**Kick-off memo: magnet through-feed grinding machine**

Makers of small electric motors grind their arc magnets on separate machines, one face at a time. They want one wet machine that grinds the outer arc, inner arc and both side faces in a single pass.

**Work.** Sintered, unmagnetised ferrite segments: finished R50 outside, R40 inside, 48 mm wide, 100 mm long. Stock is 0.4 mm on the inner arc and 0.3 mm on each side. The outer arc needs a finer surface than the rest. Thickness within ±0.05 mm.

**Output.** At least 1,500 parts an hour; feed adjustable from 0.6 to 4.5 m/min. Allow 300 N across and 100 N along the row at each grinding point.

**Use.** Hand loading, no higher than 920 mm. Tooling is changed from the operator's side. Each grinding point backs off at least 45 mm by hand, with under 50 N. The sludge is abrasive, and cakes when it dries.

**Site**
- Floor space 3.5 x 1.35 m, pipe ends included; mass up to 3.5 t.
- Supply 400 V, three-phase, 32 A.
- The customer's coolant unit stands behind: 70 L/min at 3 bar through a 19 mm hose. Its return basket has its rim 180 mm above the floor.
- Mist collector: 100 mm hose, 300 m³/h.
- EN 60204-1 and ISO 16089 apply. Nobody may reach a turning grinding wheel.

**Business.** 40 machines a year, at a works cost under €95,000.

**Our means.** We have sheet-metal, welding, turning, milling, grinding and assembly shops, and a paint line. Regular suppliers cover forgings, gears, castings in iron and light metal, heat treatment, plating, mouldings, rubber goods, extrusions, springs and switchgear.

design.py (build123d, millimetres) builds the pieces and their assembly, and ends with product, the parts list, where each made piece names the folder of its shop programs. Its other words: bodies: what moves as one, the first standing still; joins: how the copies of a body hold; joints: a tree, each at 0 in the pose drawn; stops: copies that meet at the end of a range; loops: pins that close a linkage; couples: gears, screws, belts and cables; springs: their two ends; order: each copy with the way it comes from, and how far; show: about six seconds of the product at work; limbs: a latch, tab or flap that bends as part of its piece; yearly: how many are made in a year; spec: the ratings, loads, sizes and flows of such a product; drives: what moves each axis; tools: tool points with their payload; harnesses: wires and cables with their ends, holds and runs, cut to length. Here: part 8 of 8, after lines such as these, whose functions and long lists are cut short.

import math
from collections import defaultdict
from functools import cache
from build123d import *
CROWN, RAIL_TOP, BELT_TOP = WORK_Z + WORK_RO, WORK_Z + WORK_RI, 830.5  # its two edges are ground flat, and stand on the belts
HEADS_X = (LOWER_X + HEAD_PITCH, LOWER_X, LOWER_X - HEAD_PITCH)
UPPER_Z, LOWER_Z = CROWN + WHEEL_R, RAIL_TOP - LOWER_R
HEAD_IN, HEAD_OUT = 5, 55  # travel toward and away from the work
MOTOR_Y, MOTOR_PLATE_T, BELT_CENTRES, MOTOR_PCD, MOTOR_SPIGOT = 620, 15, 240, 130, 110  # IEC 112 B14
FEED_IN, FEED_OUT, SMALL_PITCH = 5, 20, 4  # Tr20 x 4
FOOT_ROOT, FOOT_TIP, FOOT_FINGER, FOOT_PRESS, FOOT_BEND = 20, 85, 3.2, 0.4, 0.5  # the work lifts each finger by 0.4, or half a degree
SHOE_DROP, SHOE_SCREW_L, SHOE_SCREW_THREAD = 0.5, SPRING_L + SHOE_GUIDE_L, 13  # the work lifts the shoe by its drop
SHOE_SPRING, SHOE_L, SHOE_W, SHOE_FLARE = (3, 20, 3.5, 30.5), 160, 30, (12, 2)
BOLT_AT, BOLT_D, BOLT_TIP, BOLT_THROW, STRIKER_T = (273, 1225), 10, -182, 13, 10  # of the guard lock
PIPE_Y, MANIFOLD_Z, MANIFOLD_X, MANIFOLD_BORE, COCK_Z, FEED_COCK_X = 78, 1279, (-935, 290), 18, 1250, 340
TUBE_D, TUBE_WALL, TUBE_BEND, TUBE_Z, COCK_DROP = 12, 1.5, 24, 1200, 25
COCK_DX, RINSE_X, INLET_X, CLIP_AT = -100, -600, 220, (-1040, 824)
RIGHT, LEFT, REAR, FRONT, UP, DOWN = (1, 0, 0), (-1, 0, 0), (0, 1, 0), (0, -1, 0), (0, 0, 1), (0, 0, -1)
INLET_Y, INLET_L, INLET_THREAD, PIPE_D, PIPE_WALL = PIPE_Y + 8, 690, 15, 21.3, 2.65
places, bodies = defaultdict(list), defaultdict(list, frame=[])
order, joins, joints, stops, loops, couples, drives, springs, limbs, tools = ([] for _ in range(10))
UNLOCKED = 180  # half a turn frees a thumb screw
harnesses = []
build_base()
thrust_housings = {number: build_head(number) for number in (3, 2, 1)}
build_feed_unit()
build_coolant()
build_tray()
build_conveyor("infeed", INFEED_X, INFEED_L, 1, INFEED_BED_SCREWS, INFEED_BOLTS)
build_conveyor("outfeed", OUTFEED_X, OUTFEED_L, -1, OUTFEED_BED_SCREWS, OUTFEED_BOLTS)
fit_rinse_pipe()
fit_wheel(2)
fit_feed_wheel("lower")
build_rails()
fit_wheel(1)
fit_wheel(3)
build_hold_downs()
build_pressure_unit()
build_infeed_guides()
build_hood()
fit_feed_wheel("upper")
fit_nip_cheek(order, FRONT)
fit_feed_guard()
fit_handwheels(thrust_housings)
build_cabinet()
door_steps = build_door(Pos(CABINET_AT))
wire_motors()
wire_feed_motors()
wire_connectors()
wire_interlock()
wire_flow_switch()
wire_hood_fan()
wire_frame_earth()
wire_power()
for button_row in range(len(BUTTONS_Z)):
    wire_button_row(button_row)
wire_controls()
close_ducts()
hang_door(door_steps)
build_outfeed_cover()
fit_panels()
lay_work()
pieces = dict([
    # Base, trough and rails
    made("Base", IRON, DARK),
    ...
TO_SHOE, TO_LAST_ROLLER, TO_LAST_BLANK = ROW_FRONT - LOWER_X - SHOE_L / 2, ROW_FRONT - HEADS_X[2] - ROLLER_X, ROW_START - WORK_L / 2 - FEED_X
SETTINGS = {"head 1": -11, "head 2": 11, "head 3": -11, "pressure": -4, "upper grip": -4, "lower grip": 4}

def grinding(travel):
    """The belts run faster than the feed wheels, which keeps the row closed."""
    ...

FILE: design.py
# Supply: 3 x 400 V, 32 A, from the inlet on the riser through the isolator, the main breaker and two main contactors.
#   3 spindle motors, 7.8 A each: motor breaker, contactor, 4 x 1.5 mm2 with slack for 60 of travel
#   feed gearmotor, 1.1 A: motor breaker, inverter, 4 x 1 mm2 screened
#   2 belt gearmotors, 0.3 A each: motor breaker, contactor, 4 x 0.75 mm2
#   coolant pump, 2 A, on the tank that stands apart: motor breaker, contactor, 4 x 1.5 mm2 to the socket on the riser
# Control: 24 V, 5 A, from the power supply behind the control breaker.
#   its 0 V is bonded to earth at the supply, and every switch lies in the plus side (EN 60204-1, 9.4.3.1)
#   fuses: controller and coils 3.15 A, safety relay and its channels 1.6 A, door 2.5 A, fans 2.5 A, flow switch 0.5 A, guard lock's solenoid 1 A
#   emergency stop and panel interlock: safety relay, which drops the two main contactors until a yellow button resets it; 6 x 0.25 mm2 screened
#   guard lock's solenoid, 0.35 A: safety timer, 180 s after the main contactors have dropped; in the same cable
#   contacts of the 7 motor breakers, in series: controller, which stops the feed; 0.5 mm2
#   coolant flow switch: controller, which stops the feed; 3 x 0.34 mm2 screened
#   buttons, selectors, lamps and screen: controller; 0.5 mm2 in a loom across the hinge, with a plug for each row
#   speed setter and load meter: inverter; in the same loom
#   cabinet fan and pilot lamp: straight from their fuses; 0.5 mm2
#   hood fan, 1 A: likewise; 2 x 0.75 mm2
product = {
    "name": "Magnet through-feed grinding machine",
    "yearly": 40,
    "pieces": pieces,
    "bodies": dict(bodies),
    "joins": joins,
    "joints": joints,
    "stops": stops,
    "loops": loops,
    "couples": couples,
    "springs": springs,
    "limbs": limbs,
    "drives": drives,
    "tools": tools,
    "harnesses": harnesses,
    "order": order,
    "show": [
        {"move": {"guard lock": BOLT_THROW} | {limb["name"]: FOOT_BEND for limb in limbs}, "seconds": 0.1},
        {"move": {"front panel": 400}, "seconds": 0.5},
        {"move": grinding(TO_SHOE), "seconds": 1.45, "steady": True},
        {"move": grinding(TO_SHOE + SHOE_FLARE[0]) | {"pressure shoe": SHOE_DROP}, "seconds": 0.1, "steady": True},
        {"move": grinding(TO_LAST_ROLLER), "seconds": 1.55, "steady": True},
        {"move": grinding(TO_LAST_BLANK), "seconds": 0.9, "steady": True},
        {"move": {f"{name} lock": UNLOCKED for name in SETTINGS}, "seconds": 0.2},
        {"move": {f"{name} handwheel": 360 * turns for name, turns in SETTINGS.items()}, "seconds": 1.2},
    ],
    "spec": {
        "volts": 400,
        "watts": 13000,
        "size": [3150, None, 1645],
        "grams": 2900000,
        "mates": [["Motor plate-1", "IEC 112 B14 input", (HEADS_X[2], MOTOR_Y, UPPER_Z - BELT_CENTRES), FRONT],
                  ["Wheel hub-1", "wheel arbor 76.2"], ["Outer arc wheel-1", "wheel bore 76.2"],
                  ["Motor pulley-1", "keyed hub 28"], ["Feed hub-1", "keyed hub 25"], ["Head handwheel-1", "keyed hub 18"],
                  ["Spindle shaft-1", "shaft seat 7008"], ["Spindle housing-1", "housing seat 7008"], ["Feed carriage-1", "housing seat 6206"],
                  ["Cabinet door-1", "22 hole"], ["Cabinet door-1", "cutout 72"], ["Hose tail-1", "hose 19"], ["Manifold-1", "G3/8 port"],
                  ["Inlet pipe-1", "G1/2 male", (INLET_X, INLET_Y + INLET_L, MANIFOLD_Z), REAR]],
        "work": [{"drive": "head 1 handwheel", "by": "hand", "out": "head 1 slide", "travel": HEAD_IN + HEAD_OUT, "newtons": 300},
                 {"drive": "upper grip handwheel", "by": "hand", "out": "upper carriage", "travel": FEED_IN + FEED_OUT, "newtons": 1500}],
        "loads": [{"on": "Middle rail-1", "newtons": 300, "way": DOWN, "at": (HEADS_X[0], 0, RAIL_TOP)}, {"in": "Manifold-1", "bar": 4}],
        "flows": [{"of": "water", "bar": 3, "in": (INLET_X, PIPE_Y + INLET_L, MANIFOLD_Z), "out": (x, PIPE_Y, TUBE_Z - 16),
                   "open": {cock: 0}, "shut": {cock: 90}, "bore": 9}
                  for cock, x in (("head 1 cock", HEADS_X[0] + COCK_DX), ("feed cock", FEED_COCK_X))],
    },
}
